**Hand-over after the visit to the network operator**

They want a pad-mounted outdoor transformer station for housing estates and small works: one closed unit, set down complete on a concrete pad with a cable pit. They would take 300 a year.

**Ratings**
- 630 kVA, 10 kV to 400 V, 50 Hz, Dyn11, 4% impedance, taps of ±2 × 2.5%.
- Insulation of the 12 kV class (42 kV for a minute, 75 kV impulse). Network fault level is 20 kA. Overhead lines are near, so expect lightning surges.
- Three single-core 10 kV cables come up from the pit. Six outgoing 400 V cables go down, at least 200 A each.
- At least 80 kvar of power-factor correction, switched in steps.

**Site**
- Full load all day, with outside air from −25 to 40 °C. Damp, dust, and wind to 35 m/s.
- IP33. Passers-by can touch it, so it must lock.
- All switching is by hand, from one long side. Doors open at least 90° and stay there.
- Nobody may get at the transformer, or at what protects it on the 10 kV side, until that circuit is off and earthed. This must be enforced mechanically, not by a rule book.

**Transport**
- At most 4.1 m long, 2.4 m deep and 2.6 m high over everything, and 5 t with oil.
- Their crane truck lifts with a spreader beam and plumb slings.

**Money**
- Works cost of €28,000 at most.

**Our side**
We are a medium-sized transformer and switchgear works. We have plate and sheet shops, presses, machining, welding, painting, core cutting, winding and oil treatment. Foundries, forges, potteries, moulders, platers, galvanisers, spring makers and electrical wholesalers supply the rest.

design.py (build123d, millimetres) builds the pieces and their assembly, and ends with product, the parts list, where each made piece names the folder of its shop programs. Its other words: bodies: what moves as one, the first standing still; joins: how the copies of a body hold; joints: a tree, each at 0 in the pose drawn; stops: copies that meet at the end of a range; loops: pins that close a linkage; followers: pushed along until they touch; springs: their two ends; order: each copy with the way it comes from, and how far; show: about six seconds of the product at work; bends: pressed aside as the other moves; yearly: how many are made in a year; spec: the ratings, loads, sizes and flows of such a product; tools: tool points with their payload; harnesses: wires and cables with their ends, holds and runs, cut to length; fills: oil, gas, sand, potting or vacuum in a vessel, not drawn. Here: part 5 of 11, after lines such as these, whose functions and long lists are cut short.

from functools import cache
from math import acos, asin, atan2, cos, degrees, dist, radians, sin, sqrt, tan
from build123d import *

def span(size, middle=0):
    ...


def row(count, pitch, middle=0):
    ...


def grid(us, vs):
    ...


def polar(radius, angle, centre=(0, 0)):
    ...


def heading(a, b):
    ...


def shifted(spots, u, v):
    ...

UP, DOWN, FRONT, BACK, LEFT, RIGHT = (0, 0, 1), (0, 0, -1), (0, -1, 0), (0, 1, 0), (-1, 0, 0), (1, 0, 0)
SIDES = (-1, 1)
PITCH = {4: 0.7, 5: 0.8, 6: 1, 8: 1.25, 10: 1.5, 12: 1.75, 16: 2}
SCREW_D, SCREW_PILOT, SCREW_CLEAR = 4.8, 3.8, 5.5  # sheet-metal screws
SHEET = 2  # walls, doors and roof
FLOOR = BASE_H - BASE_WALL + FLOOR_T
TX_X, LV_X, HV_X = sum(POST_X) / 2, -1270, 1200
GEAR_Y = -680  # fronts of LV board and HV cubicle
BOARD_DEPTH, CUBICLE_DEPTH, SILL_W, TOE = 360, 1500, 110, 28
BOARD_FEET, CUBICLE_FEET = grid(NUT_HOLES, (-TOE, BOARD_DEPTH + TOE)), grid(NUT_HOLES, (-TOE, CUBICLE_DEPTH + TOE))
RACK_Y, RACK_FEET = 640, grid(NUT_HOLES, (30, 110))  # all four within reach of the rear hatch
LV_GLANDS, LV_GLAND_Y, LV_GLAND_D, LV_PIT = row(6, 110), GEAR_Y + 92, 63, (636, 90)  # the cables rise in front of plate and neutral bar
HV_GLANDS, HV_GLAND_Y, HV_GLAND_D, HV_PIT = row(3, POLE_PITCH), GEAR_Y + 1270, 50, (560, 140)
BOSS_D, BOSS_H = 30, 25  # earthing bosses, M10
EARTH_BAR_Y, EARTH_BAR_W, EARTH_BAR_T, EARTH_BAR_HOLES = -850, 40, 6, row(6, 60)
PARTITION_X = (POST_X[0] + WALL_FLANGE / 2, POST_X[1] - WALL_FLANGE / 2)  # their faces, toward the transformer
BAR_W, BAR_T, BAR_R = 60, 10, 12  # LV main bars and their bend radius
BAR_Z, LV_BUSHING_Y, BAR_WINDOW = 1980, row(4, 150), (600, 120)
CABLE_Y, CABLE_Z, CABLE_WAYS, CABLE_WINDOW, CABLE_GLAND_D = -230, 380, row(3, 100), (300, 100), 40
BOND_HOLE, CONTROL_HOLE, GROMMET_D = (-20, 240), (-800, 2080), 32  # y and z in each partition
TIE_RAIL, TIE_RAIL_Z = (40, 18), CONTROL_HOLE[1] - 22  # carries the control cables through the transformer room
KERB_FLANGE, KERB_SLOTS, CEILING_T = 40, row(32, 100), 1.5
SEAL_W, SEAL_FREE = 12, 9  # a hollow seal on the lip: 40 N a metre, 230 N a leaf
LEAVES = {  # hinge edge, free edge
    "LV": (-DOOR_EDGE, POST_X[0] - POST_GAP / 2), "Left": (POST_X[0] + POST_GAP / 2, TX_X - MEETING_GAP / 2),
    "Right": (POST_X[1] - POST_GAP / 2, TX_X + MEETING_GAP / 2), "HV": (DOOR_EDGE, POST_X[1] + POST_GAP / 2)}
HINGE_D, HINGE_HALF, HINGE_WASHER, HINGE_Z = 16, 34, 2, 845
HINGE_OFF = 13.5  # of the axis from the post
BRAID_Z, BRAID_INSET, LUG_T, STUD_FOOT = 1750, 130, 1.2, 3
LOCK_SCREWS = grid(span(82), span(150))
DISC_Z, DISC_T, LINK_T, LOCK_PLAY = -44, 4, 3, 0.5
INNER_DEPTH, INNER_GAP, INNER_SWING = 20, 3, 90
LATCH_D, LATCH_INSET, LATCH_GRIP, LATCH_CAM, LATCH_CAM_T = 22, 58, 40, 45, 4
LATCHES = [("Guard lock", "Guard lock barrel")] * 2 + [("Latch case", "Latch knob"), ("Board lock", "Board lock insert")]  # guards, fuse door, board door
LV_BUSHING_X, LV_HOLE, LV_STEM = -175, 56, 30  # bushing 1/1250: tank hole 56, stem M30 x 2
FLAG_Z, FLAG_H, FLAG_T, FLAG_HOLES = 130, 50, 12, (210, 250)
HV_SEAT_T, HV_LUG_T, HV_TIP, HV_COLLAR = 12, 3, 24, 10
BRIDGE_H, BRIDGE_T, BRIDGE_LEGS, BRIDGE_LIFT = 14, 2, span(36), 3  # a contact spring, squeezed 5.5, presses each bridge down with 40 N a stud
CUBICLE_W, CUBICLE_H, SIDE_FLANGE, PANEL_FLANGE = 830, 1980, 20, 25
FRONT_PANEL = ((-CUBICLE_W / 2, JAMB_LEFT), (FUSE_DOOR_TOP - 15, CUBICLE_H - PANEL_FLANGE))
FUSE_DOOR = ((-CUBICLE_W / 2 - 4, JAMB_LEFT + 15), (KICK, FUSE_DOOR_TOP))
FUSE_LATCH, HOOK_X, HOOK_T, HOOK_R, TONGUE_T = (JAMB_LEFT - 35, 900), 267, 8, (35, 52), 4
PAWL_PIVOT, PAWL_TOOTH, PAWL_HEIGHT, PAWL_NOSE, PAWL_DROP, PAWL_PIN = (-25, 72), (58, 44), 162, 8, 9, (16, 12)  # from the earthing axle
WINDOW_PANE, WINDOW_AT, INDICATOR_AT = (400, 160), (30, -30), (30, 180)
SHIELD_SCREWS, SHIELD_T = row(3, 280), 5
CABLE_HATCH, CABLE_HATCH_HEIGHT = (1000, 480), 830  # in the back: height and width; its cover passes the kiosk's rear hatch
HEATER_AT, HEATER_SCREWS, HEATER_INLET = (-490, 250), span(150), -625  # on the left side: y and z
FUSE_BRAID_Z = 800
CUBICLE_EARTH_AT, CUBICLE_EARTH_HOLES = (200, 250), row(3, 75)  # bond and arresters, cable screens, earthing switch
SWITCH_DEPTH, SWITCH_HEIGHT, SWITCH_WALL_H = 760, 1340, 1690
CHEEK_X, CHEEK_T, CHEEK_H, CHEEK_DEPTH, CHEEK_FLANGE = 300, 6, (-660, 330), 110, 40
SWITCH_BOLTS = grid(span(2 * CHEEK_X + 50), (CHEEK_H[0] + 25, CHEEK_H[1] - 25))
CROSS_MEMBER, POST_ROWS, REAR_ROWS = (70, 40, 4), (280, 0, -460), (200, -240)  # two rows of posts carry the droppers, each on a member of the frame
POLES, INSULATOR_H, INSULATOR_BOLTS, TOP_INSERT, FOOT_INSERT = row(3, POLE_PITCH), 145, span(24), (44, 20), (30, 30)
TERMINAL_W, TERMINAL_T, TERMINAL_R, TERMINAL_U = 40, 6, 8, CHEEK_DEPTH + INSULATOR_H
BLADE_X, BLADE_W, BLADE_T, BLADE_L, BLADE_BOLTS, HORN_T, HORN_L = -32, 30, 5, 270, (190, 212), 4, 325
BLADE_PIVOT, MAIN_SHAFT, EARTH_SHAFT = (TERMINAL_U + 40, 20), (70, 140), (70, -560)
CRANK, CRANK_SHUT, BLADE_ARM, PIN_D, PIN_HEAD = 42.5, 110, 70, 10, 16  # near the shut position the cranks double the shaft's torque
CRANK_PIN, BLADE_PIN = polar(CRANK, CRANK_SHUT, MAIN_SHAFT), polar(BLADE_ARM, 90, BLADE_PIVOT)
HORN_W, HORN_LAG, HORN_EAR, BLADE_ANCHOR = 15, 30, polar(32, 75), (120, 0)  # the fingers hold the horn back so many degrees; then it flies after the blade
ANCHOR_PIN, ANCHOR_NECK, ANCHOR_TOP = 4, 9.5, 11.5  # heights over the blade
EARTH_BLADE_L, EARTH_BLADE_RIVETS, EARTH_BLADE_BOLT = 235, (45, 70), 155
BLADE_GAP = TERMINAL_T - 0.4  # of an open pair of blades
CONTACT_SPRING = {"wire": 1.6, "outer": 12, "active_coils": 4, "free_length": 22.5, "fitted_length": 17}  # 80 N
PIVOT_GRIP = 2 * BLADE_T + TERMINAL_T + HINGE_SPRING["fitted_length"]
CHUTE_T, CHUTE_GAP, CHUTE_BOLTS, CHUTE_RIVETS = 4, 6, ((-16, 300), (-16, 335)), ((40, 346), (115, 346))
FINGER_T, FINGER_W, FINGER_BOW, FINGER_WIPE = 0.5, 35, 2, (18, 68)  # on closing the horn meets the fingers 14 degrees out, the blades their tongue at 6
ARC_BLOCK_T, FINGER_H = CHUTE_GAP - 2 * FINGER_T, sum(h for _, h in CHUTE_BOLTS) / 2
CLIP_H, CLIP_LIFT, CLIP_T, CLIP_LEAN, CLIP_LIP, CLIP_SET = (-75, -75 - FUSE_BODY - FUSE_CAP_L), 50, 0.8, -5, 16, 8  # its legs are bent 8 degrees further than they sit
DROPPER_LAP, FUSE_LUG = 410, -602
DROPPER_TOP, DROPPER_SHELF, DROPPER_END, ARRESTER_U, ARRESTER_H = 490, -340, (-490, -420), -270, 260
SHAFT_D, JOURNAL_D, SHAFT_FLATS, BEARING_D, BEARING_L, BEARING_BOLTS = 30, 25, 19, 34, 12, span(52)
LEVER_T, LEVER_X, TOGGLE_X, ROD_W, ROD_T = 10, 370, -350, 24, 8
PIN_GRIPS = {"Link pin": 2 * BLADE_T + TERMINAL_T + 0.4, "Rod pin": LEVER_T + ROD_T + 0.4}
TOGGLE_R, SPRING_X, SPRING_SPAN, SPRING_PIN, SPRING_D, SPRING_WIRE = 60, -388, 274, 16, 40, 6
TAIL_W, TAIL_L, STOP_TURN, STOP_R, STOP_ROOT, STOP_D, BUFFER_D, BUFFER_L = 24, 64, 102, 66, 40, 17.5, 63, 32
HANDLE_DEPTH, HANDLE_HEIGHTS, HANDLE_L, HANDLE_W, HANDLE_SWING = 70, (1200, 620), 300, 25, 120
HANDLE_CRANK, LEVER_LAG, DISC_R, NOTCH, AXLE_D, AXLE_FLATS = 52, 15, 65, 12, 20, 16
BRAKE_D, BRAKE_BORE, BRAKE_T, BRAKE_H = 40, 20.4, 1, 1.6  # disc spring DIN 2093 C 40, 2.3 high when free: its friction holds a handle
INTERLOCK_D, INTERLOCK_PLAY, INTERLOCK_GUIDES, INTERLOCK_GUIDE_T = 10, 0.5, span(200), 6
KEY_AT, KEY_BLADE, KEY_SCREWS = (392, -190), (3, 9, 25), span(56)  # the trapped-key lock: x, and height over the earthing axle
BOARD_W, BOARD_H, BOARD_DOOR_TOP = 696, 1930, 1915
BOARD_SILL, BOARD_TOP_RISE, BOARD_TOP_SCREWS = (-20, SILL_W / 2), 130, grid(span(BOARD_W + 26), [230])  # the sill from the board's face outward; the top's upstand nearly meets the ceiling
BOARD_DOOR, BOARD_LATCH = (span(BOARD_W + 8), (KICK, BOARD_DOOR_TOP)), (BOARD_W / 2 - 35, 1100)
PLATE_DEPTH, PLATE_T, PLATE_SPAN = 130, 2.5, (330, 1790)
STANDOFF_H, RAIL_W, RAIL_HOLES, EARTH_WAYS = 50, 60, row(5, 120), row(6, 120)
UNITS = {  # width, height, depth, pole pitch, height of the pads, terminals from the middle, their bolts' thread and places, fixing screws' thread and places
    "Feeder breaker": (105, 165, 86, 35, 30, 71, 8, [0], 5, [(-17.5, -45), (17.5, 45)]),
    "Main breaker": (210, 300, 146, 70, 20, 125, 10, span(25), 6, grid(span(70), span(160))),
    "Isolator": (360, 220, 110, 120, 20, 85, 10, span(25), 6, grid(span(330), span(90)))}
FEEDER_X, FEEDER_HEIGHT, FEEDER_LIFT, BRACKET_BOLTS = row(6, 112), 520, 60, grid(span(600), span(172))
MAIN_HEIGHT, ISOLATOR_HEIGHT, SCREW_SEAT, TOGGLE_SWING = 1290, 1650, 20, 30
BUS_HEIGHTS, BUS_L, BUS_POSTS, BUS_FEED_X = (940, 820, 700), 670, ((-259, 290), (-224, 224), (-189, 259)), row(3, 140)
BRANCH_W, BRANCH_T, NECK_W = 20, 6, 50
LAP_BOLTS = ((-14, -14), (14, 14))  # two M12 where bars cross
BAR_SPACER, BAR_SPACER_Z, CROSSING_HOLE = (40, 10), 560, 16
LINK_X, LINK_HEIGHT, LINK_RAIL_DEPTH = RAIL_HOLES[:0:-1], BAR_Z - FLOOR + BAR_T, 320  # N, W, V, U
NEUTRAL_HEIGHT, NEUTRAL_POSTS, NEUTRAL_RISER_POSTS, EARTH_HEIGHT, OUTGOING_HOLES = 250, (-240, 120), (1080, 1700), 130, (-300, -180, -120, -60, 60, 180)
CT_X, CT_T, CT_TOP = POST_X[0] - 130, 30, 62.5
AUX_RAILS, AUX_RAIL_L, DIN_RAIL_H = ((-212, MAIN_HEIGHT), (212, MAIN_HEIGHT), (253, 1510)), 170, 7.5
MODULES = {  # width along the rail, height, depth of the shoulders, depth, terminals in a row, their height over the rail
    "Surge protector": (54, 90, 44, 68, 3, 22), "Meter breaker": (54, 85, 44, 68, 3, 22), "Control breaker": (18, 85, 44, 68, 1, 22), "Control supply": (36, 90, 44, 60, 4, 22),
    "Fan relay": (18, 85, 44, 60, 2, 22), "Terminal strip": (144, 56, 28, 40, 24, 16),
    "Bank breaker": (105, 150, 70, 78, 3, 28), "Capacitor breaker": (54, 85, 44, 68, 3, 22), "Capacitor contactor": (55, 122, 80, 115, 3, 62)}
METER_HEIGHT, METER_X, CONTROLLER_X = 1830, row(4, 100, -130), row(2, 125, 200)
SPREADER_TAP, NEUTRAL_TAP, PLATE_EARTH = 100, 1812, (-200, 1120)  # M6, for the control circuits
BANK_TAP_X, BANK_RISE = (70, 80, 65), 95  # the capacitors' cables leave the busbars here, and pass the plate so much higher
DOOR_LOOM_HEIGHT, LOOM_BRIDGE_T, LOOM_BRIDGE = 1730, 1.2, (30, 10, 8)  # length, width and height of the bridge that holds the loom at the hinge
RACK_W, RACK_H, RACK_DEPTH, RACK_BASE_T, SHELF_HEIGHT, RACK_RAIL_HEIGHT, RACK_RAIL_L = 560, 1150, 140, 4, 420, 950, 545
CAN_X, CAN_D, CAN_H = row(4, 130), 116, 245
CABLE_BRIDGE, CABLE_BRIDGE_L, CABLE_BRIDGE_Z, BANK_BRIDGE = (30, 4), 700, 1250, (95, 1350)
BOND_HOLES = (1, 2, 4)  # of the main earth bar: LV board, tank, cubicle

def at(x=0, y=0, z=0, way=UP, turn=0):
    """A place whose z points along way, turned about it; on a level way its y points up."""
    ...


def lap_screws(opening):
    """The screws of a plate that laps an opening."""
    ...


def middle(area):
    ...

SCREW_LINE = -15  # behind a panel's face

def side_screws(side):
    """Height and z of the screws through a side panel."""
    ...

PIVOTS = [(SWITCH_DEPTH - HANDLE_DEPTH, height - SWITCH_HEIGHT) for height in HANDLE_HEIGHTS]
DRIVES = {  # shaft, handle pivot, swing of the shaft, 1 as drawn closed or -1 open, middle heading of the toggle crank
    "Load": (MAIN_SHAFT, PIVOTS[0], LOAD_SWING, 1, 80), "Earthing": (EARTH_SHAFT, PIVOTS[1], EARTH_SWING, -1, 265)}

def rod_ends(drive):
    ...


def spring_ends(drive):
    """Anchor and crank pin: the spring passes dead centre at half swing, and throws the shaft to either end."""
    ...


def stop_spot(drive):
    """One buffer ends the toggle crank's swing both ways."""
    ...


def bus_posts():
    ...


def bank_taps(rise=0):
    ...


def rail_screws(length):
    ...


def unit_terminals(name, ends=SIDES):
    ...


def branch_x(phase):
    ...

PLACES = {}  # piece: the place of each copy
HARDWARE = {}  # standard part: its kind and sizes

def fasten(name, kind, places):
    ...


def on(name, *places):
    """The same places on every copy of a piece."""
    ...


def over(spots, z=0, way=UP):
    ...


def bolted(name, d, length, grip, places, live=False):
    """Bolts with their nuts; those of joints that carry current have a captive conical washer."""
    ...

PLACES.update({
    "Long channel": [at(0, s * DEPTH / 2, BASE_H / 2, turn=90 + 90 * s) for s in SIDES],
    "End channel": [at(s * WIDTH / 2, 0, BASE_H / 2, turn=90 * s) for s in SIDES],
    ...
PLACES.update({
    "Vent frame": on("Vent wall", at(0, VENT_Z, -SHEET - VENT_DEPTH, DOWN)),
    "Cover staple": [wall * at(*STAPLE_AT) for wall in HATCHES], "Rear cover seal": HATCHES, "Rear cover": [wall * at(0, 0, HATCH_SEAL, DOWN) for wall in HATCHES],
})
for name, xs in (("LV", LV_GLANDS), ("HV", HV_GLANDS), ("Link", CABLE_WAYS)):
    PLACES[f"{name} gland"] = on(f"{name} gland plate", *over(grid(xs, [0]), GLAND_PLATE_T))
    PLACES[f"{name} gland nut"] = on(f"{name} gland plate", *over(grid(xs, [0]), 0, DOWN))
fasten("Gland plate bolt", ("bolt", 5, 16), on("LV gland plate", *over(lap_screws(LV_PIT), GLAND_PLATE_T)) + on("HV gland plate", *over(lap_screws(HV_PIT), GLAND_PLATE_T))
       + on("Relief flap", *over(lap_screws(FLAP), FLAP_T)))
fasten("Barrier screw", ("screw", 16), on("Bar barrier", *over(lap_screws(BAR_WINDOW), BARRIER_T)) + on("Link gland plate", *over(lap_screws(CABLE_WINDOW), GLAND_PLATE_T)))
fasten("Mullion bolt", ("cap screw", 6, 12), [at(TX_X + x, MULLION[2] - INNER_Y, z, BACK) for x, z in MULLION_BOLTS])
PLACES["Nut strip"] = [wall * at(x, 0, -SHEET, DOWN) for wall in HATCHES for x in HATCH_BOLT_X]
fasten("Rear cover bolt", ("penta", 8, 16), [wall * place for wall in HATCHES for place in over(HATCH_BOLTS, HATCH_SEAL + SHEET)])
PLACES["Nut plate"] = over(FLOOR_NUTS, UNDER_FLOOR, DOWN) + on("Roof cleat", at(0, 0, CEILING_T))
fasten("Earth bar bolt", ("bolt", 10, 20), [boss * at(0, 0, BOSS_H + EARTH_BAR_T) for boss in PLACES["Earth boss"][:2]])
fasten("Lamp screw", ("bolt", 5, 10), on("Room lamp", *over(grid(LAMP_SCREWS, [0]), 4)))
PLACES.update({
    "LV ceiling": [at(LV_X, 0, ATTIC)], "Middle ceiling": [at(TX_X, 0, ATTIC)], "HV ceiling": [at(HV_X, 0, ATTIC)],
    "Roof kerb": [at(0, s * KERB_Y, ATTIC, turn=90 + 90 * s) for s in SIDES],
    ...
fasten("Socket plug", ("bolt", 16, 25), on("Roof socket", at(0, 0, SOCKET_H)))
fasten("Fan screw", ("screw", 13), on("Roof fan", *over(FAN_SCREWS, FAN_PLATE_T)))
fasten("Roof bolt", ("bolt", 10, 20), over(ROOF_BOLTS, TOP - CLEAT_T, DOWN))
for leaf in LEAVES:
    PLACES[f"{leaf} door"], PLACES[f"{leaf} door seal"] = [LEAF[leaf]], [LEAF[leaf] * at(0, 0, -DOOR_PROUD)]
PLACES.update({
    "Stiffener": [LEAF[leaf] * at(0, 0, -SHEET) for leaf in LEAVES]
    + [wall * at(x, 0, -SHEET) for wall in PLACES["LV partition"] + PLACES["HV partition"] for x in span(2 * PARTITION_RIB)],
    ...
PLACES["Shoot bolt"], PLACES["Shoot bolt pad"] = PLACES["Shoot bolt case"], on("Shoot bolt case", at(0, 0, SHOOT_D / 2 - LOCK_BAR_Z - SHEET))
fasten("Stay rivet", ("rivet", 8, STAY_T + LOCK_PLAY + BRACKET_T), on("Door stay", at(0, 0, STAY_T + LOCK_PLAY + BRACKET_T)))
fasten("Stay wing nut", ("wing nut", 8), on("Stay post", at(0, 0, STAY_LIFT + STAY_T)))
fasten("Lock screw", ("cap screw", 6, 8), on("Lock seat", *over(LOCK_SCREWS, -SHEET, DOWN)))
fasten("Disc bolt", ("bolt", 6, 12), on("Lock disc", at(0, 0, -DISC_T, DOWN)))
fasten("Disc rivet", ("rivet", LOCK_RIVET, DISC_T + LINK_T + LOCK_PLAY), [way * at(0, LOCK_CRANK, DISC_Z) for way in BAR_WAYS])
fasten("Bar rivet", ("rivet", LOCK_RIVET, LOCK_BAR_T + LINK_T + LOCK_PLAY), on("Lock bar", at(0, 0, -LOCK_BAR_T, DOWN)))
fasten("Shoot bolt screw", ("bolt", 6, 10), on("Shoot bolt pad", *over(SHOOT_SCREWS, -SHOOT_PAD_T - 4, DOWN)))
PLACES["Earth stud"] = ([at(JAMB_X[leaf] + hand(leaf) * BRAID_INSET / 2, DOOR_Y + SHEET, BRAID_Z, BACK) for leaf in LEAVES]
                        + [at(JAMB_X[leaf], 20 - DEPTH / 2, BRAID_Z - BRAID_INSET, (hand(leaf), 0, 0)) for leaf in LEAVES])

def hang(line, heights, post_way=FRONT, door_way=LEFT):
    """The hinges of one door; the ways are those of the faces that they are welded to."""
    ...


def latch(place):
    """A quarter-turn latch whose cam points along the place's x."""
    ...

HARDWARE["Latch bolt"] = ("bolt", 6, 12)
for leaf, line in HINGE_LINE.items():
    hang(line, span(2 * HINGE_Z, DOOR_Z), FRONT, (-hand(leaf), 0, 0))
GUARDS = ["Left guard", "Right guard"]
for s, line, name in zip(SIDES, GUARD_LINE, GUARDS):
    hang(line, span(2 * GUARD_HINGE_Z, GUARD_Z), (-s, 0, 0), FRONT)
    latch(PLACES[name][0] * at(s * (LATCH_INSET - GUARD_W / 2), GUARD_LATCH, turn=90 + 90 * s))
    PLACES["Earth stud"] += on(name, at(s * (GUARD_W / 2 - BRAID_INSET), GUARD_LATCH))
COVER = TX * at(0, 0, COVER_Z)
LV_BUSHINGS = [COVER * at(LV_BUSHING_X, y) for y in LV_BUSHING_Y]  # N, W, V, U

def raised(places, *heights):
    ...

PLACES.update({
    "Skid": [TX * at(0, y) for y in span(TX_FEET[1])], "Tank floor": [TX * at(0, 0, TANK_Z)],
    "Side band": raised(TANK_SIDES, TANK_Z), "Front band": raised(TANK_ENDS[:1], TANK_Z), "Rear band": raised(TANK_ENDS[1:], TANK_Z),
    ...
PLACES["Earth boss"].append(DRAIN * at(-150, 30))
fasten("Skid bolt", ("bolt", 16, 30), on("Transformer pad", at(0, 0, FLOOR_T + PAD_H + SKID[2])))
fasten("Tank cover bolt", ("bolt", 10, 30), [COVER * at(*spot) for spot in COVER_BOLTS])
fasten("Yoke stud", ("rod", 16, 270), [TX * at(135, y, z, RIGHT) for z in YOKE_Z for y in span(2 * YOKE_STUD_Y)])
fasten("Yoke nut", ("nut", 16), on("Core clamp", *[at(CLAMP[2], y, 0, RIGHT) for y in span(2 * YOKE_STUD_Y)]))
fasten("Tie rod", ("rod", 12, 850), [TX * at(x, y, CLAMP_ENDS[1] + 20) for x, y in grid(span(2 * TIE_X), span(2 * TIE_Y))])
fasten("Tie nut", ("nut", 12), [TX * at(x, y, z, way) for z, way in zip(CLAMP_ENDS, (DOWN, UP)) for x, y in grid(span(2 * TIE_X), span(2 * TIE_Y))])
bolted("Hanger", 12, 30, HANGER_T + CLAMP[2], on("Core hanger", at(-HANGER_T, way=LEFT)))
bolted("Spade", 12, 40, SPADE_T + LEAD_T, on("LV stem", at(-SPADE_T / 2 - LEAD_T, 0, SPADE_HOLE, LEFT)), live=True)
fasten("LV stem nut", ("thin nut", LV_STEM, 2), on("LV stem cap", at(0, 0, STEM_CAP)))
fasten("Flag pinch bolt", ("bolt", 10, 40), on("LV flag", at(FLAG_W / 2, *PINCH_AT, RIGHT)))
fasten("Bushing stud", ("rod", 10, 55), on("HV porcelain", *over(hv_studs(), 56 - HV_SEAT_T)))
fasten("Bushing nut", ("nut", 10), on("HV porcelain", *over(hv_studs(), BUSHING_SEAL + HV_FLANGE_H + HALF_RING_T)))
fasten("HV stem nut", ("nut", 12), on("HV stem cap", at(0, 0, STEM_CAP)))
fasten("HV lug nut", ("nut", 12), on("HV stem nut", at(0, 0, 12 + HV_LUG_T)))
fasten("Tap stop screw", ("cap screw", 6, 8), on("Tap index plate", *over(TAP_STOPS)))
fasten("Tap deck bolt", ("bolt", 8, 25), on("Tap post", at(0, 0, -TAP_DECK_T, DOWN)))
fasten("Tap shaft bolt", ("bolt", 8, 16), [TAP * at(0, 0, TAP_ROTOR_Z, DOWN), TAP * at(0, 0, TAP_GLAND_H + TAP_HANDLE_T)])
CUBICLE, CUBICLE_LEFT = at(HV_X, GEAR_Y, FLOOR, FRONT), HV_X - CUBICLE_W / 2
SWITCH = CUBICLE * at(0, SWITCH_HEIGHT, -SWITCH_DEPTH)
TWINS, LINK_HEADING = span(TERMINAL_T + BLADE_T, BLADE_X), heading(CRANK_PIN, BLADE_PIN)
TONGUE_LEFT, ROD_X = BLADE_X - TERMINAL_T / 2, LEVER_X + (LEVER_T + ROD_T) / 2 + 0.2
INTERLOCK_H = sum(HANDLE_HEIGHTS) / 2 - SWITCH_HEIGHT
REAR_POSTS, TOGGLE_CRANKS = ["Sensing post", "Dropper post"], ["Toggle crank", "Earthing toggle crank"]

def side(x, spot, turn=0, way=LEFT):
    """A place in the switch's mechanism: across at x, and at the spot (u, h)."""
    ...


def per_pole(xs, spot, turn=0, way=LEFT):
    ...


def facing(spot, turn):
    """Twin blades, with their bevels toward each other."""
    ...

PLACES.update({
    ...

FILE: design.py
    **{f"Cubicle {name} side": [at(HV_X + s * CUBICLE_W / 2, GEAR_Y + CUBICLE_DEPTH / 2, FLOOR + CUBICLE_H / 2, (-s, 0, 0))] for s, name in zip(SIDES, ("left", "right"))},
    "Cubicle front": [CUBICLE * at(*middle(FRONT_PANEL))], "Cubicle jamb": [CUBICLE], "Jamb liner": [CUBICLE], "Fuse door": [CUBICLE * at(*middle(FUSE_DOOR), INNER_DEPTH)],
    "Door tongue": [side(HOOK_X, PIVOTS[1], way=UP)], "Door hook": [side(HOOK_X, PIVOTS[1])], "Axle collar": [side(HOOK_X, PIVOTS[0])],
    **{name: [side(HOOK_X, shifted([PAWL_PIVOT], *PIVOTS[1])[0])] for name in ("Door pawl", "Pawl pin")},
    **{name: [CUBICLE * at(KEY_AT[0], HANDLE_HEIGHTS[1] + KEY_AT[1])] for name in ("Key lock", "Interlock key")},
    "Key lock bolt": [side(LEVER_X, polar(DISC_R + INTERLOCK_PLAY, -90, PIVOTS[1]), way=UP)],
    "Hand shield": [at(HV_X + middle(FRONT_PANEL)[0], GEAR_Y - SCREW_LINE, FLOOR + FRONT_PANEL[1][0] + SHEET)],
    "Heater": [at(CUBICLE_LEFT, *HEATER_AT, RIGHT)], "Cubicle earth bar": [CUBICLE * at(*CUBICLE_EARTH_AT, -SWITCH_DEPTH)],
    "Left switch cheek": [SWITCH * at(-CHEEK_X)], "Right switch cheek": [SWITCH * at(CHEEK_X)],
    "Switch cross member": [SWITCH * at(0, h, CHEEK_DEPTH) for h in POST_ROWS] + [SWITCH * at(0, h, 0, DOWN) for h in REAR_ROWS],
    "Post insulator": [SWITCH * at(x, h, CHEEK_DEPTH) for h in POST_ROWS for x in POLES],
    **{name: [SWITCH * at(x, h, -SHEET, DOWN) for x in POLES] for name, h in zip(REAR_POSTS, REAR_ROWS)},
    **{name: [SWITCH * at(x, h, TERMINAL_U) for x in POLES] for name, h in zip(("Fixed contact", "Hinge contact", "Fuse terminal"), POST_ROWS)},
    "Fuse clip": [SWITCH * at(x, h, TERMINAL_U + TERMINAL_T) for x, h in grid(POLES, CLIP_H)],
    "HV fuse": per_pole([0], (TERMINAL_U + TERMINAL_T + CLIP_LIFT, sum(CLIP_H) / 2), way=UP),
    "Switch blade": facing(BLADE_PIVOT, 90), "Blade spacer": per_pole([TONGUE_LEFT + BLADE_GAP / 2], BLADE_PIVOT, 90), "Arcing horn": per_pole([TONGUE_LEFT - BLADE_T - HORN_T / 2], BLADE_PIVOT, 90),
    "Chute cheek": per_pole(span(CHUTE_GAP + CHUTE_T, TONGUE_LEFT - CHUTE_T - CHUTE_GAP / 2), BLADE_PIVOT),

    "Chute rim": per_pole([TONGUE_LEFT - CHUTE_T - CHUTE_GAP / 2], BLADE_PIVOT), "Arcing contact": per_pole([TONGUE_LEFT - CHUTE_T - CHUTE_GAP / 2], BLADE_PIVOT),
    "Push link": per_pole([BLADE_X], CRANK_PIN, LINK_HEADING), "Switch crank": per_pole(TWINS, MAIN_SHAFT, CRANK_SHUT),
    "Earthing lug": per_pole([BLADE_X], EARTH_SHAFT, -90), "Earthing blade": facing(EARTH_SHAFT, -90),
    "Switch shaft": [side(0, shaft, heading(shaft, spring_ends(drive)[1])) for drive, (shaft, *_) in DRIVES.items()],
    "Shaft bearing": [side(s * (CHEEK_X + CHEEK_T / 2), shaft, way=(s, 0, 0)) for shaft in (MAIN_SHAFT, EARTH_SHAFT) for s in SIDES],
    "Spring anchor": [side(-CHEEK_X - CHEEK_T / 2, spring_ends(drive)[0]) for drive in DRIVES], "Toggle pin": [side(TOGGLE_X - LEVER_T / 2, spring_ends(drive)[1]) for drive in DRIVES],
    "Shaft stop": [side(-CHEEK_X - CHEEK_T / 2, stop_spot(drive)) for drive in DRIVES], "Stop buffer": [side(TOGGLE_X + BUFFER_L / 2, stop_spot(drive)) for drive in DRIVES],
    "Toggle spring": [side(SPRING_X, ends[0], heading(*ends)) * at(SPRING_PIN / 2, way=RIGHT) for ends in map(spring_ends, DRIVES)],
    **{f"{drive} lever": [side(LEVER_X, shaft, heading(shaft, rod_ends(drive)[1]))] for drive, (shaft, *_) in DRIVES.items()},
    **{f"{drive} rod": [side(ROD_X, rod_ends(drive)[0], heading(*rod_ends(drive)))] for drive in DRIVES},
    **{f"{drive} handle": [side(LEVER_X, pivot)] for drive, pivot in zip(DRIVES, PIVOTS)},
    "Handle knob": [side(LEVER_X - LEVER_T / 2, polar(HANDLE_L, sense * HANDLE_SWING / 2, pivot)) for _, pivot, _, sense, _ in DRIVES.values()],
    "Handle axle": [side(LEVER_X, pivot) for pivot in PIVOTS], "Axle tube": [side(LEVER_X - LEVER_T / 2 - BRAKE_H, pivot) for pivot in PIVOTS],
    "Handle brake": [side(LEVER_X - LEVER_T / 2, pivot) for pivot in PIVOTS],
    "Interlock bar": [side(LEVER_X, (PIVOTS[0][0], INTERLOCK_H - (NOTCH + INTERLOCK_PLAY) / 2), way=UP)],
    "Interlock guide": [side(LEVER_X, (PIVOTS[0][0], INTERLOCK_H + h), way=UP) for h in INTERLOCK_GUIDES],
    "Dropper bar": per_pole([0], (0, 0)), "Surge arrester": per_pole([0], (ARRESTER_U, DROPPER_SHELF - TERMINAL_T / 2 - ARRESTER_H), way=UP),
})
PLACES.update({
    "Post foot insert": PLACES["Post insulator"], "Post top insert": on("Post insulator", at(0, 0, INSULATOR_H, DOWN)),
    **{name: [shaft * at(0, 0, -TOGGLE_X, way)] for name, shaft, way in zip(TOGGLE_CRANKS, PLACES["Switch shaft"], (UP, DOWN))},
    "Blade anchor pin": on("Arcing horn", at(*BLADE_ANCHOR, -HORN_T / 2)), "Horn anchor pin": on("Arcing horn", at(*HORN_EAR, -HORN_T / 2)),
    "Horn spring": on("Arcing horn", at(*BLADE_ANCHOR, ANCHOR_NECK - HORN_T / 2, turn=heading(BLADE_ANCHOR, HORN_EAR)) * at(ANCHOR_PIN / 2, way=RIGHT)),
    "Interlock knob": on("Interlock bar", at(way=FRONT)), "Cable cover": on("Cubicle back", at(0, CABLE_HATCH_HEIGHT - CUBICLE_H / 2, turn=90)),
    "Arcing finger": on("Arcing contact", *[at(0, FINGER_H, s * (ARC_BLOCK_T + FINGER_T) / 2, (0, 0, s)) for s in SIDES]),
    "Earthing spacer": on("Earthing lug", at(EARTH_BLADE_BOLT, 0, TERMINAL_T / 2 - BLADE_GAP)),
    "Window pane": on("Cubicle front", at(*WINDOW_AT)), "Live indicator": on("Cubicle front", at(*INDICATOR_AT)),
})
FUSE_DOOR_LINE = (HV_X + FUSE_DOOR[0][0] - HINGE_D / 2, GEAR_Y - HINGE_OFF)
hang(FUSE_DOOR_LINE, span(1000, FLOOR + middle(FUSE_DOOR)[1]))
latch(CUBICLE * at(*FUSE_LATCH, INNER_DEPTH))
PLACES["Grommet"].append(at(CUBICLE_LEFT, HEATER_INLET, HEATER_AT[1], RIGHT))
PLACES["Earth stud"] += [at(CUBICLE_LEFT + BRAID_INSET / 2, GEAR_Y - INNER_DEPTH + SHEET, FUSE_BRAID_Z, BACK), at(CUBICLE_LEFT, GEAR_Y + 40, FUSE_BRAID_Z - BRAID_INSET, RIGHT)]
fasten("Cubicle screw", ("screw", 13), on("Heater", *over(grid(HEATER_SCREWS, [0]), 4))
       + [CUBICLE * at(s * (CUBICLE_W / 2 + SHEET), y, z, (s, 0, 0)) for s in SIDES for y, z in side_screws(s)] + on("Cable cover", *over(lap_screws(CABLE_HATCH), SHEET)))
fasten("Cubicle floor bolt", ("bolt", 10, 20), over(shifted(CUBICLE_FEET, HV_X, GEAR_Y), FLOOR + SHEET))
fasten("Pane screw", ("screw", 13), on("Window pane", *over(lap_screws(WINDOW_PANE), SHIELD_T)) + on("Hand shield", *over(grid(SHIELD_SCREWS, [0]), SHIELD_T)))
bolted("Cubicle earth", 10, 25, TERMINAL_T + SHEET, on("Cubicle earth bar", *over(grid(CUBICLE_EARTH_HOLES, [0]), TERMINAL_T)), live=True)
bolted("Switch frame", 10, 20, CHEEK_T + SHEET, [SWITCH * place for place in over(SWITCH_BOLTS, CHEEK_T)])
fasten("Post foot bolt", ("bolt", 12, 20), on("Post insulator", at(0, 0, -CROSS_MEMBER[2], DOWN)) + [place for name in REAR_POSTS for place in on(name, at(0, 0, -SHEET - CROSS_MEMBER[2], DOWN))])
fasten("Dropper post bolt", ("combi", 10, 20), [place for name in REAR_POSTS for place in on(name, at(0, 0, INSULATOR_H + TERMINAL_T))])
fasten("Post top bolt", ("combi", 8, 16), on("Post insulator", *over(grid([0], INSULATOR_BOLTS), INSULATOR_H + TERMINAL_T)))
fasten("Clip bolt", ("combi", 8, 10), on("Fuse clip", at(0, 0, CLIP_T)))
PLACES["Blade pivot pin"] = per_pole([TONGUE_LEFT - BLADE_T], BLADE_PIVOT)
PLACES["Hinge spring"] = on("Blade pivot pin", at(0, 0, -PIVOT_GRIP))
fasten("Blade pivot nut", ("flange lock nut", 8), on("Hinge spring", at(way=DOWN)))
fasten("Blade bolt", ("bolt", 6, 45), on("Arcing horn", *over(grid(BLADE_BOLTS, [0]), -HORN_T / 2)) + on("Earthing lug", at(EARTH_BLADE_BOLT, 0, TERMINAL_T / 2 + BLADE_T)))
PLACES["Contact spring"] = [blade * at(u, 0, BLADE_T / 2) for name, bolts in (("Switch blade", BLADE_BOLTS), ("Earthing blade", [EARTH_BLADE_BOLT])) for blade in PLACES[name][1::2] for u in bolts]
fasten("Blade nut", ("flange lock nut", 6), on("Contact spring", at(0, 0, CONTACT_SPRING["fitted_length"])))
PLACES["Contact spring"] += on("Tap bridge", at(0, 0, BRIDGE_T - BRIDGE_H))
fasten("Chute bolt", ("combi", 6, 20), on("Chute rim", *over(CHUTE_BOLTS, CHUTE_GAP / 2 + CHUTE_T)))
fasten("Chute rivet", ("rivet", 4, 2 * CHUTE_T + CHUTE_GAP), on("Chute rim", *over(CHUTE_RIVETS, CHUTE_GAP / 2 + CHUTE_T)))
fasten("Earthing blade rivet", ("rivet", 8, 2 * BLADE_T + TERMINAL_T), on("Earthing lug", *over(grid(EARTH_BLADE_RIVETS, [0]), TERMINAL_T / 2 + BLADE_T)))
PLACES["Link pin"] = [side(pole + TONGUE_LEFT - BLADE_T, spot) for spot in (CRANK_PIN, BLADE_PIN) for pole in POLES]
PLACES["Rod pin"] = [side(LEVER_X - LEVER_T / 2, end) for drive in DRIVES for end in rod_ends(drive)]
fasten("Pin clip", ("clip", 8), [place for name, grip in PIN_GRIPS.items() for place in on(name, at(0, 0, -grip, DOWN))] + on("Pawl pin", at(0, 0, HOOK_T / 2 + 0.2)))
fasten("Key lock screw", ("penta", 6, 12), on("Key lock", *over(grid([0], KEY_SCREWS))))
fasten("Bearing bolt", ("bolt", 6, 12), on("Shaft bearing", *over(grid([0], BEARING_BOLTS), 5)))
fasten("Shaft end bolt", ("bolt", 12, 20), on("Switch shaft", at(0, 0, LEVER_T / 2 - TOGGLE_X)))
fasten("Lever screw", ("sunk screw", 12, 25), on("Switch shaft", at(0, 0, -LEVER_X - LEVER_T / 2, DOWN)))
fasten("Handle screw", ("sunk screw", 10, 25), [side(LEVER_X + LEVER_T / 2, pivot, way=RIGHT) for pivot in PIVOTS])
fasten("Axle bolt", ("bolt", 10, 20), [side(HOOK_X - HOOK_T / 2, pivot) for pivot in PIVOTS])
bolted("Dropper", 12, 30, 2 * TERMINAL_T, per_pole([0], (TERMINAL_U + 2 * TERMINAL_T, DROPPER_LAP), way=FRONT), live=True)
bolted("Cable lug", 12, 25, TERMINAL_T + HV_LUG_T, per_pole([0], (TERMINAL_U, FUSE_LUG), way=BACK), live=True)
fasten("Arrester bolt", ("combi", 10, 20), on("Surge arrester", at(0, 0, -SHEET, DOWN), at(0, 0, ARRESTER_H + TERMINAL_T)))


# ---- LV board and capacitor bank
BOARD = at(LV_X, GEAR_Y, FLOOR, FRONT)
PLATE = BOARD * at(0, 0, -PLATE_DEPTH)
LOW_RAILS = PLATE * at(0, 0, -PLATE_T - 2 * STANDOFF_H)
LINK_RAIL = at(LV_X, GEAR_Y + LINK_RAIL_DEPTH, FLOOR + LINK_HEIGHT - BAR_T / 2 - STANDOFF_H)
RACK = at(LV_X, RACK_Y, FLOOR, BACK)
MAIN_PITCH, MAIN_PAD, MAIN_REACH = UNITS["Main breaker"][3:6]
FEEDER_PAD, FEEDER_REACH = UNITS["Feeder breaker"][4:6]
BUS_FACE = STANDOFF_H + BAR_T
PLACES.update({
    **{f"Board {name} side": [at(LV_X + s * BOARD_W / 2, GEAR_Y + BOARD_DEPTH / 2, FLOOR + BOARD_H / 2, (-s, 0, 0))] for s, name in zip(SIDES, ("left", "right"))},
    "Board sill": [at(LV_X, y, FLOOR, DOWN, turn) for y, turn in zip(span(BOARD_DEPTH + sum(BOARD_SILL), GEAR_Y + BOARD_DEPTH / 2), (0, 180))], "Board top": [at(LV_X, GEAR_Y, FLOOR + BOARD_H)],
    "Board rail": [LOW_RAILS * at(0, EARTH_HEIGHT), LOW_RAILS * at(0, NEUTRAL_HEIGHT), LINK_RAIL, at(LV_X, GEAR_Y + RAIL_W / 2, FLOOR + BOARD_H)],
    "Mounting plate": [PLATE * at(0, sum(PLATE_SPAN) / 2)], "Feeder bracket": [PLATE * at(0, FEEDER_HEIGHT)], "Board door": [BOARD * at(*middle(BOARD_DOOR), INNER_DEPTH)],
    "Panel meter": [BOARD * at(x, METER_HEIGHT, INNER_DEPTH) for x in METER_X],
    "Energy meter": [BOARD * at(CONTROLLER_X[0], METER_HEIGHT, INNER_DEPTH)], "Power factor controller": [BOARD * at(CONTROLLER_X[1], METER_HEIGHT, INNER_DEPTH)],
    "Feeder breaker": [PLATE * at(x, FEEDER_HEIGHT, FEEDER_LIFT) for x in FEEDER_X], "Main breaker": [PLATE * at(0, MAIN_HEIGHT)], "Isolator": [PLATE * at(0, ISOLATOR_HEIGHT)],
    "Bar insulator": [PLATE * at(*spot) for spot in bus_posts()] + [PLATE * at(LINK_X[0], height, -PLATE_T, DOWN) for height in NEUTRAL_RISER_POSTS]
    + [LOW_RAILS * at(x, NEUTRAL_HEIGHT) for x in NEUTRAL_POSTS] + [LINK_RAIL * at(x) for x in LINK_X],
    "Outer spreader": [PLATE * at(s * MAIN_PITCH, MAIN_HEIGHT + MAIN_REACH, MAIN_PAD + BAR_T / 2) * Rot(0, 90 - 90 * s, 0) for s in SIDES],
    "Middle spreader": [PLATE * at(0, MAIN_HEIGHT + MAIN_REACH, MAIN_PAD + BAR_T / 2)],
    "Neutral bar": [LOW_RAILS * at(0, NEUTRAL_HEIGHT, STANDOFF_H)], "Neutral earth link": [LOW_RAILS * at(0, NEUTRAL_HEIGHT, STANDOFF_H)], "Board earth bar": [LOW_RAILS * at(0, EARTH_HEIGHT)],
    "Flexible connector": [bushing * at((FLAG_T + BAR_T) / 2) for bushing in LV_BUSHINGS], "Bar spacer": [COVER * at(LV_BUSHING_X + FLAG_T / 2, 0, BAR_SPACER_Z, RIGHT)],
    "Current transformer": [at(CT_X, y, BAR_Z, LEFT) for y in LV_BUSHING_Y[1:]], "Plate grommet": [PLATE * at(*spot) for spot in bank_taps(BANK_RISE)],
    "Short DIN rail": [PLATE * at(*spot) for spot in AUX_RAILS], "Long DIN rail": [RACK * at(0, RACK_RAIL_HEIGHT)],
    "Rack base": [at(LV_X, RACK_Y, FLOOR)], "Capacitor rack": [RACK], "Capacitor shelf": [at(LV_X, RACK_Y + RACK_DEPTH / 2, FLOOR + SHELF_HEIGHT)],
})
for k, phase in enumerate("UVW"):
    PLACES[f"Busbar {phase}"] = [PLATE * at(0, BUS_HEIGHTS[k], STANDOFF_H)]
    PLACES[f"Bus feed {phase}"] = [PLATE * at((k - 1) * MAIN_PITCH, MAIN_HEIGHT - MAIN_REACH, MAIN_PAD)]
    PLACES[f"Branch {phase}"] = [PLATE * at(x, FEEDER_HEIGHT + FEEDER_REACH, FEEDER_LIFT + FEEDER_PAD) for x in branch_x(k)]
for phase, x, y in zip("NWVU", LINK_X, LV_BUSHING_Y):
    PLACES[f"Incoming link {phase}"], PLACES[f"Transformer bar {phase}"] = [PLATE * at(x, LINK_HEIGHT)], [at(TX_X + LV_BUSHING_X, y, BAR_Z)]
PLACES.update({
    "Feeder toggle": on("Feeder breaker", at(0, 0, UNITS["Feeder breaker"][2] - 16)), "Main toggle": on("Main breaker", at(0, 0, UNITS["Main breaker"][2] - 16)),
    "Isolator handle": on("Isolator", at(0, 0, UNITS["Main breaker"][2])), "Capacitor": on("Capacitor shelf", *over(grid(CAN_X, [0]))),
})
RAIL_ROWS = {"Short DIN rail-1": ["Control breaker"] * 3 + ["Meter breaker", "Surge protector"], "Short DIN rail-2": ["Control supply", "Fan relay"],
             "Short DIN rail-3": ["Terminal strip"], "Long DIN rail-1": ["Bank breaker"] + ["Capacitor breaker", "Capacitor contactor"] * 4}
ON_RAIL = {rail: [] for rail in RAIL_ROWS}
for (rail, names), rail_place in zip(RAIL_ROWS.items(), PLACES["Short DIN rail"] + PLACES["Long DIN rail"]):
    widths = [MODULES[name][0] for name in names]
    for k, name in enumerate(names):
        PLACES.setdefault(name, []).append(rail_place * at(sum(widths[:k]) + widths[k] / 2 - sum(widths) / 2, 0, DIN_RAIL_H))
        ON_RAIL[rail].append(f"{name}-{len(PLACES[name])}")
BOARD_DOOR_LINE = (LV_X + BOARD_DOOR[0][0] - HINGE_D / 2, GEAR_Y - HINGE_OFF)
hang(BOARD_DOOR_LINE, span(1500, FLOOR + middle(BOARD_DOOR)[1]))
latch(BOARD * at(*BOARD_LATCH, INNER_DEPTH))
PLACES["Loom bridge"] = [BOARD * at(METER_X[0], DOOR_LOOM_HEIGHT - 50, INNER_DEPTH - SHEET, DOWN, 90)]
PLACES["Earth stud"].append(BOARD * at(METER_X[1], DOOR_LOOM_HEIGHT - BRAID_INSET, INNER_DEPTH - SHEET, DOWN))
fasten("Board floor bolt", ("bolt", 10, 20), over(shifted(BOARD_FEET, LV_X, GEAR_Y), FLOOR + SHEET))
fasten("Board top screw", ("screw", 13), on("Board top", *over(BOARD_TOP_SCREWS, SHEET)))
fasten("Rack floor bolt", ("bolt", 10, 20), on("Rack base", *over(RACK_FEET, RACK_BASE_T)))
fasten("Bracket bolt", ("bolt", 6, 10), on("Feeder bracket", *over(BRACKET_BOLTS, SHEET)))
fasten("Feeder screw", ("cap screw", 5, 25), on("Feeder breaker", *over(UNITS["Feeder breaker"][-1], SCREW_SEAT)))
fasten("Main screw", ("cap screw", 6, 25), [place for name in ("Main breaker", "Isolator") for place in on(name, *over(UNITS[name][-1], SCREW_SEAT))])
fasten("Feeder terminal bolt", ("combi", 8, 20), on("Feeder breaker", *over(unit_terminals("Feeder breaker", [1]), FEEDER_PAD + BRANCH_T)))
fasten("Main terminal bolt", ("combi", 10, 25), [place for name in ("Main breaker", "Isolator") for place in on(name, *over(unit_terminals(name), MAIN_PAD + BAR_T))])
fasten("Branch bolt", ("combi", 8, 16), [PLATE * at(x, height, BUS_FACE + BRANCH_T) for k, height in enumerate(BUS_HEIGHTS) for x in branch_x(k)])
fasten("Insulator foot bolt", ("bolt", 10, 16), on("Bar insulator", at(0, 0, -PLATE_T, DOWN)))
fasten("Insulator head bolt", ("combi", 10, 25), on("Bar insulator", at(0, 0, BUS_FACE)))
bolted("Bus", 12, 35, 2 * BAR_T, [PLATE * place for x, height in zip(BUS_FEED_X, BUS_HEIGHTS) for place in over(shifted(LAP_BOLTS, x, height), BUS_FACE)], live=True)
bolted("Neutral", 12, 35, 2 * BAR_T, on("Neutral bar", *over(shifted(LAP_BOLTS, LINK_X[0], 0), BAR_T)), live=True)
bolted("Neutral link", 10, 30, BAR_T + TERMINAL_T, on("Neutral bar", at(0, 0, BAR_T)), live=True)
bolted("Earth link", 10, 30, 2 * TERMINAL_T + PLATE_T, on("Board earth bar", at(0, 0, 2 * TERMINAL_T)), live=True)
bolted("Board earth", 10, 25, TERMINAL_T + PLATE_T, on("Board earth bar", *over(grid(RAIL_HOLES[::4], [0]), TERMINAL_T)), live=True)
bolted("Crossing", 12, 35, 2 * BAR_T, [place for x, y in zip(LINK_X, LV_BUSHING_Y) for place in over(shifted(LAP_BOLTS, LV_X + x, y), BAR_Z + 1.5 * BAR_T)], live=True)
bolted("Flag", 12, 40, BAR_T + FLAG_T, [bushing * at(FLAG_T / 2 + BAR_T, 0, z, RIGHT) for bushing in LV_BUSHINGS for z in FLAG_HOLES], live=True)
fasten("Spacer bolt", ("bolt", 10, 20), on("Bar spacer", *over(grid(LV_BUSHING_Y, [0]), BAR_SPACER[1])))
fasten("CT screw", ("cap screw", 5, 20), on("Current transformer", at(0, BAR_T / 2 + 20, CT_T / 2 + 9, BACK)))
bolted("Bank", 10, 25, BAR_T, [PLATE * place for place in over(bank_taps(), BUS_FACE)], live=True)
PLACES["Control fuse"] = [PLATE * at(x, MAIN_HEIGHT + MAIN_REACH + SPREADER_TAP, MAIN_PAD + BAR_T) for x in row(3, UNITS["Isolator"][3])]
CONTROL_TAPS = [PLATE * at(LINK_X[0], NEUTRAL_TAP, -PLATE_T - STANDOFF_H), PLATE * at(*PLATE_EARTH)]  # N, PE
fasten("Control tap bolt", ("combi", 6, 10), raised(CONTROL_TAPS, LUG_T))
fasten("Rail screw", ("cap screw", 5, 8), on("Short DIN rail", *over(rail_screws(AUX_RAIL_L), 1)) + on("Long DIN rail", *over(rail_screws(RACK_RAIL_L), 1)))
fasten("Capacitor nut", ("nut", 12), on("Capacitor", at(0, 0, -SHEET, DOWN)))


# ---- Cable ends and bonds
PLACES["Cable termination"] = per_pole([0], (TERMINAL_U + TERMINAL_T, FUSE_LUG), way=FRONT) + on("HV stem nut", at(0, 0, 12, turn=90))
PLACES["Cable bridge"] = [at(PARTITION_X[1], 0, CABLE_BRIDGE_Z, LEFT), at(PARTITION_X[0] - SHEET, *BANK_BRIDGE, LEFT)]
PLACES["Tie rail"] = [at(TX_X, CONTROL_HOLE[0], TIE_RAIL_Z)]
fasten("Braid nut", ("nut", 6), on("Earth stud", at(0, 0, STUD_FOOT + LUG_T)))
fasten("Bond bolt", ("combi", 10, 16), on("Main earth bar", *[at(EARTH_BAR_HOLES[k], 0, EARTH_BAR_T + HV_LUG_T) for k in BOND_HOLES]) + raised(PLACES["Earth boss"][4:], BOSS_H + HV_LUG_T))


# ======== What the pieces are, how they hold, move and go together

PIECES, BODIES, JOINS, JOINTS, STOPS, LOOPS, SPRINGS = {}, {"housing": []}, [], [], [], [], []
S235, DC01, GALVANISED, COPPER = "mild steel S235", "steel DC01", "galvanised steel DX51D", "copper ETP"
TEAL, GREY, ZINC = "#1fabb0 paint", "light grey paint", "zinc steel"


def thread(d, start, end, male=False, pitch=None):
    start, end = ((0, 0, p) if isinstance(p, (int, float)) else p for p in (start, end))
    return {"male": male, "d": d, "pitch": pitch or PITCH[d], "from": list(start), "to": list(end)}


def made(material, finish, *names, **more):
    for name in names:
        PIECES[name] = {"folder": name.lower().replace(" ", "_"), "material": material, "finish": finish, **more}


def bought(name, sold_as, material, finish, grams=None, **more):
    PIECES[name] = {"bought": sold_as, "material": material, "finish": finish, **({"grams": grams} if grams else {}), **more}


def standard(kind, d, size=None):
    """The entry of a standard part; size is its length, grip or fine pitch."""
    steel = {"material": "steel, class 8.8", "finish": ZINC}
    match kind:
        case "bolt":
            return {"bought": f"hex flange bolt M{d} x {size}, class 8.8, zinc plated, DIN 6921", **steel, "threads": [thread(d, 0, -size, True)]}
        case "penta":
            return {"bought": f"pentahead security flange bolt M{d} x {size}, class 8.8, zinc flake coated", **steel, "threads": [thread(d, 0, -size, True)]}
        case "nut":
            return {"bought": f"serrated flange nut M{d}, class 8, zinc plated, DIN 6923", **steel, "threads": [thread(d, 0, d)]}
        case "flange lock nut":
            return {"bought": f"all-metal flange lock nut M{d}, class 8, zinc plated, DIN 6927", **steel, "threads": [thread(d, 0, d)]}
        case "combi":
            return {"bought": f"hex combi bolt M{d} x {size}, class 8.8, with captive conical washer, DIN 6900-5", **steel, "threads": [thread(d, 0, -size, True)]}
    return {"bought": {"cap screw": f"ISO4762 M{d}x{size}", "sunk screw": f"ISO10642 M{d}x{size}", "screw": f"TAPPING {SCREW_D}x{d}", "rivet": f"RIVET {d}x{size}", "wing nut": f"DIN315 M{d}", "clip": f"DIN6799 {d}",
                       "thin nut": f"ISO4035 M{d}" + (f"x{size}" if size != PITCH.get(d) else ""), "washer": f"ISO7089 M{d}", "rod": f"ROD M{d}x{size}"}[kind]}


def every(*names):
    """Copies, from the names of pieces, single copies or lists of them."""
    return [STOCKED.get(copy, copy) for name in names for copy in (every(*name) if isinstance(name, list) else [f"{name}-{k + 1}" for k in range(len(PLACES[name]))] if name in PLACES else [name])]


STOCKED = {}  # the commonest nuts and bolts are one piece each, whatever joint they serve
for name, kind in (("Small flange nut", ("nut", 10)), ("Large flange nut", ("nut", 12)), ("Frame bolt", ("bolt", 10, 20))):
    uses = [use for use in HARDWARE if HARDWARE[use] == kind]
    STOCKED.update({copy: f"{name}-{n + 1}" for n, copy in enumerate(every(uses))})
    fasten(name, kind, [place for use in uses for place in PLACES[use]])
    for use in uses:
        del HARDWARE[use]


def share(k, of, *names):
    """The k-th of so many equal shares of each piece's copies."""
    return [copy for name in names for n, copy in enumerate(every(name)) if n * of // len(PLACES[name]) == k]


def join(how, many, hosts):
    """Joins the copies to their hosts, an equal share to each."""
    many, hosts = every(many), every(hosts)
    JOINS.extend([hosts[k * len(hosts) // len(many)], copy, how] for k, copy in enumerate(many))


def point(place, x=0, y=0, z=0):
    return [round(v, 3) for v in (place * Pos(x, y, z)).position]


def pointing(place, way=UP):
    return [round(v, 6) + 0 for v in (place * Pos(*way)).position - place.position]


def place_of(copy):
    name, _, number = copy.rpartition("-")
    return PLACES[name][int(number) - 1]


def joint(name, kind, carrier, copies, place, travel=None, way=UP, **more):
    """A body and the joint that it moves on, about or along a way of the place."""
    BODIES[name] = every(copies)
    JOINTS.append({"name": name, "type": kind, "on": carrier, "moves": name, "at": point(place), "axis": pointing(place, way), **({"range": list(travel)} if travel else {}), **more})


def stop(name, value, *between):
    STOPS.append({"joint": name, "at": value, "between": list(between)})


def put(way, travel, *names):
    """One step for each name."""
    return [{"put": every(name), "from": list(way), "travel": travel} for name in names]


def lead(path, *names):
    return [{"put": every(name), "path": [list(move) for move in path]} for name in names]


def fit(*names, travel=60, way=UP):
    """Steps that bring each copy in along its own axis."""
    steps = []
    for name in names:
        ways = {}
        for copy in every(name):
            ways.setdefault(tuple(pointing(place_of(copy), way)), []).append(copy)
        steps += [{"put": copies, "from": list(axis), "travel": travel} for axis, copies in ways.items()]
    return steps


def reach(onward, *names, travel=40, way=UP):
    """Like fit, for a place that is hemmed in: onward is the rest of the way out."""
    return [{"put": step["put"], "path": [[travel * v for v in step["from"]], *map(list, onward)]} for step in fit(*names, way=way)]


def swung(steps, place, way, angle):
    """The same steps, for what ends its way by a turn about a place."""
    return [{**step, "turn": {"at": point(place), "axis": list(way), "angle": angle}} for step in steps]


def bolting(*names):
    return fit(*[f"{name} {part}" for name in names for part in ("bolt", "nut")])


def group(name, *steps):
    return [{"group": name, "steps": sum(steps, [])}]

# ---- Housing: MIG-welded, then coated
made(S235, TEAL, "Long channel", "End channel", "Bearer", "LV floor angle", "HV floor angle", "Lifting eye", "Anchor lug", "LV floor", "Middle floor", "HV floor", "Transformer pad", "Corner post", "Middle post",
     "Front rail", "Rear rail", "End rail", "Cross rail", "Roof cleat", "Guard mullion", "Mullion foot", "Roof socket", "Lock keeper", "Stay bracket",
     "Nut plate", "Nut strip", "Cover staple", "Bar fork", "Bar guide", "Shoot bolt pad")
made(DC01, TEAL, "Plain wall", "Vent wall", "Vent frame", "LV rear wall", "HV rear wall", "Rear cover", "LV partition", "HV partition", "Stiffener", "Meeting strip",
     "LV ceiling", "Middle ceiling", "HV ceiling", "Fan box", "Roof kerb", "Rafter", "Front roof sheet", "Rear roof sheet", "Gable", *[f"{leaf} door" for leaf in LEAVES])
made(DC01, "yellow paint", *GUARDS)
made(S235, ZINC, "Door stay", "Lock disc", "Lock link", "Lock bar", "Latch cam")
made("stainless steel 304", "stainless steel", "Earth boss", "Earth stud", "Stay post")
made("aluminium 5052-H32", "aluminium", "LV gland plate", "HV gland plate", "Link gland plate")
made("GPO-3 laminate", "#a5281e plastic", "Bar barrier", "Bar spacer")
made(COPPER, "copper", "Main earth bar")
for leaf in LEAVES:
    bought(f"{leaf} door seal", f"self-adhesive hollow EPDM sponge profile {SEAL_W} x {SEAL_FREE}, joined for the {leaf} leaf", "foam", "black rubber", 180)
bought("Hinge pin", "weld-on lift-off hinge 16 x 70, pin half with brass washer", S235, TEAL)
bought("Hinge socket", "weld-on lift-off hinge 16 x 70, socket half", S235, TEAL)
bought("Rear cover seal", "self-adhesive EPDM strip 30 x 4, joined to a frame", "rubber EPDM", "black rubber", 450)
for name, grams, more in (("Lock seat", 850, {"threads": [thread(6, (x, y, 0), (x, y, 7)) for x, y in LOCK_SCREWS]}), ("Lock cover", 230, {}), ("Lock handle", 90, {"threads": [thread(6, DISC_Z - DISC_T, DISC_Z + 10)]})):
    bought(name, "substation door lock 96 x 208 with rain cover and padlock eye", "zinc", "#c9c9cf paint", grams, **more)
for name, grams in (("Shoot bolt case", 190), ("Shoot bolt", 220)):
    bought(name, "shoot bolt 12 x 170 with spring detent", S235, ZINC, grams)
for (case, spindle), sold_as in zip(LATCHES[1:], ("trapped-key access lock M22, quarter turn, grip 40", "quarter-turn latch M22 with wing knob, grip 40", "quarter-turn latch M22 with square insert 8, grip 40")):
    bought(case, sold_as, "zinc", "chrome", 70, threads=[thread(LATCH_D, 0, -20, True, 1.5)])
    bought(spindle, sold_as, "zinc", "black paint", 70, threads=[thread(6, -LATCH_GRIP - LATCH_CAM_T, 10 - LATCH_GRIP)])
bought("Latch nut", "panel nut M22 x 1.5", "steel", ZINC, 10, threads=[thread(LATCH_D, 0, 5, pitch=1.5)])
for name, d in (("LV", LV_GLAND_D), ("HV", HV_GLAND_D), ("Link", CABLE_GLAND_D)):
    bought(f"{name} gland", f"cable gland M{d} x 1.5, nylon, IP68", "PA6", "black plastic", threads=[thread(d, 0, -15, True, 1.5)])
    bought(f"{name} gland nut", f"gland locknut M{d} x 1.5, nylon", "PA6", "black plastic", threads=[thread(d, 0, 7, pitch=1.5)])
for name, sheet in (("Grommet", SHEET), ("Fan grommet", CEILING_T), ("Plate grommet", PLATE_T)):
    bought(name, f"rubber grommet for hole {GROMMET_D}, sheet {sheet}", "rubber EPDM", "black rubber")
bought("Room lamp", "LED cabinet lamp 230 V 5 W with motion switch", "PC", "white plastic", 160)
bought("Roof fan", "axial plate fan 250 with guard, 1850 m3/h free, 1400 m3/h at 80 Pa, 230 V 130 W", "steel", "black paint", 3600)

LONG_RAILS, FLOORS, CEILINGS = ["Front rail", "Rear rail"], ["LV floor", "Middle floor", "HV floor"], ["LV ceiling", "Middle ceiling", "HV ceiling"]
DOORS, PARTITIONS, REAR_WALLS = [f"{leaf} door" for leaf in LEAVES], ["LV partition", "HV partition"], ["LV rear wall", "HV rear wall"]
ROOF_SHEETS, FRONT_POSTS = ["Front roof sheet", "Rear roof sheet"], ["Corner post-1", "Middle post-1", "Middle post-3", "Corner post-3"]
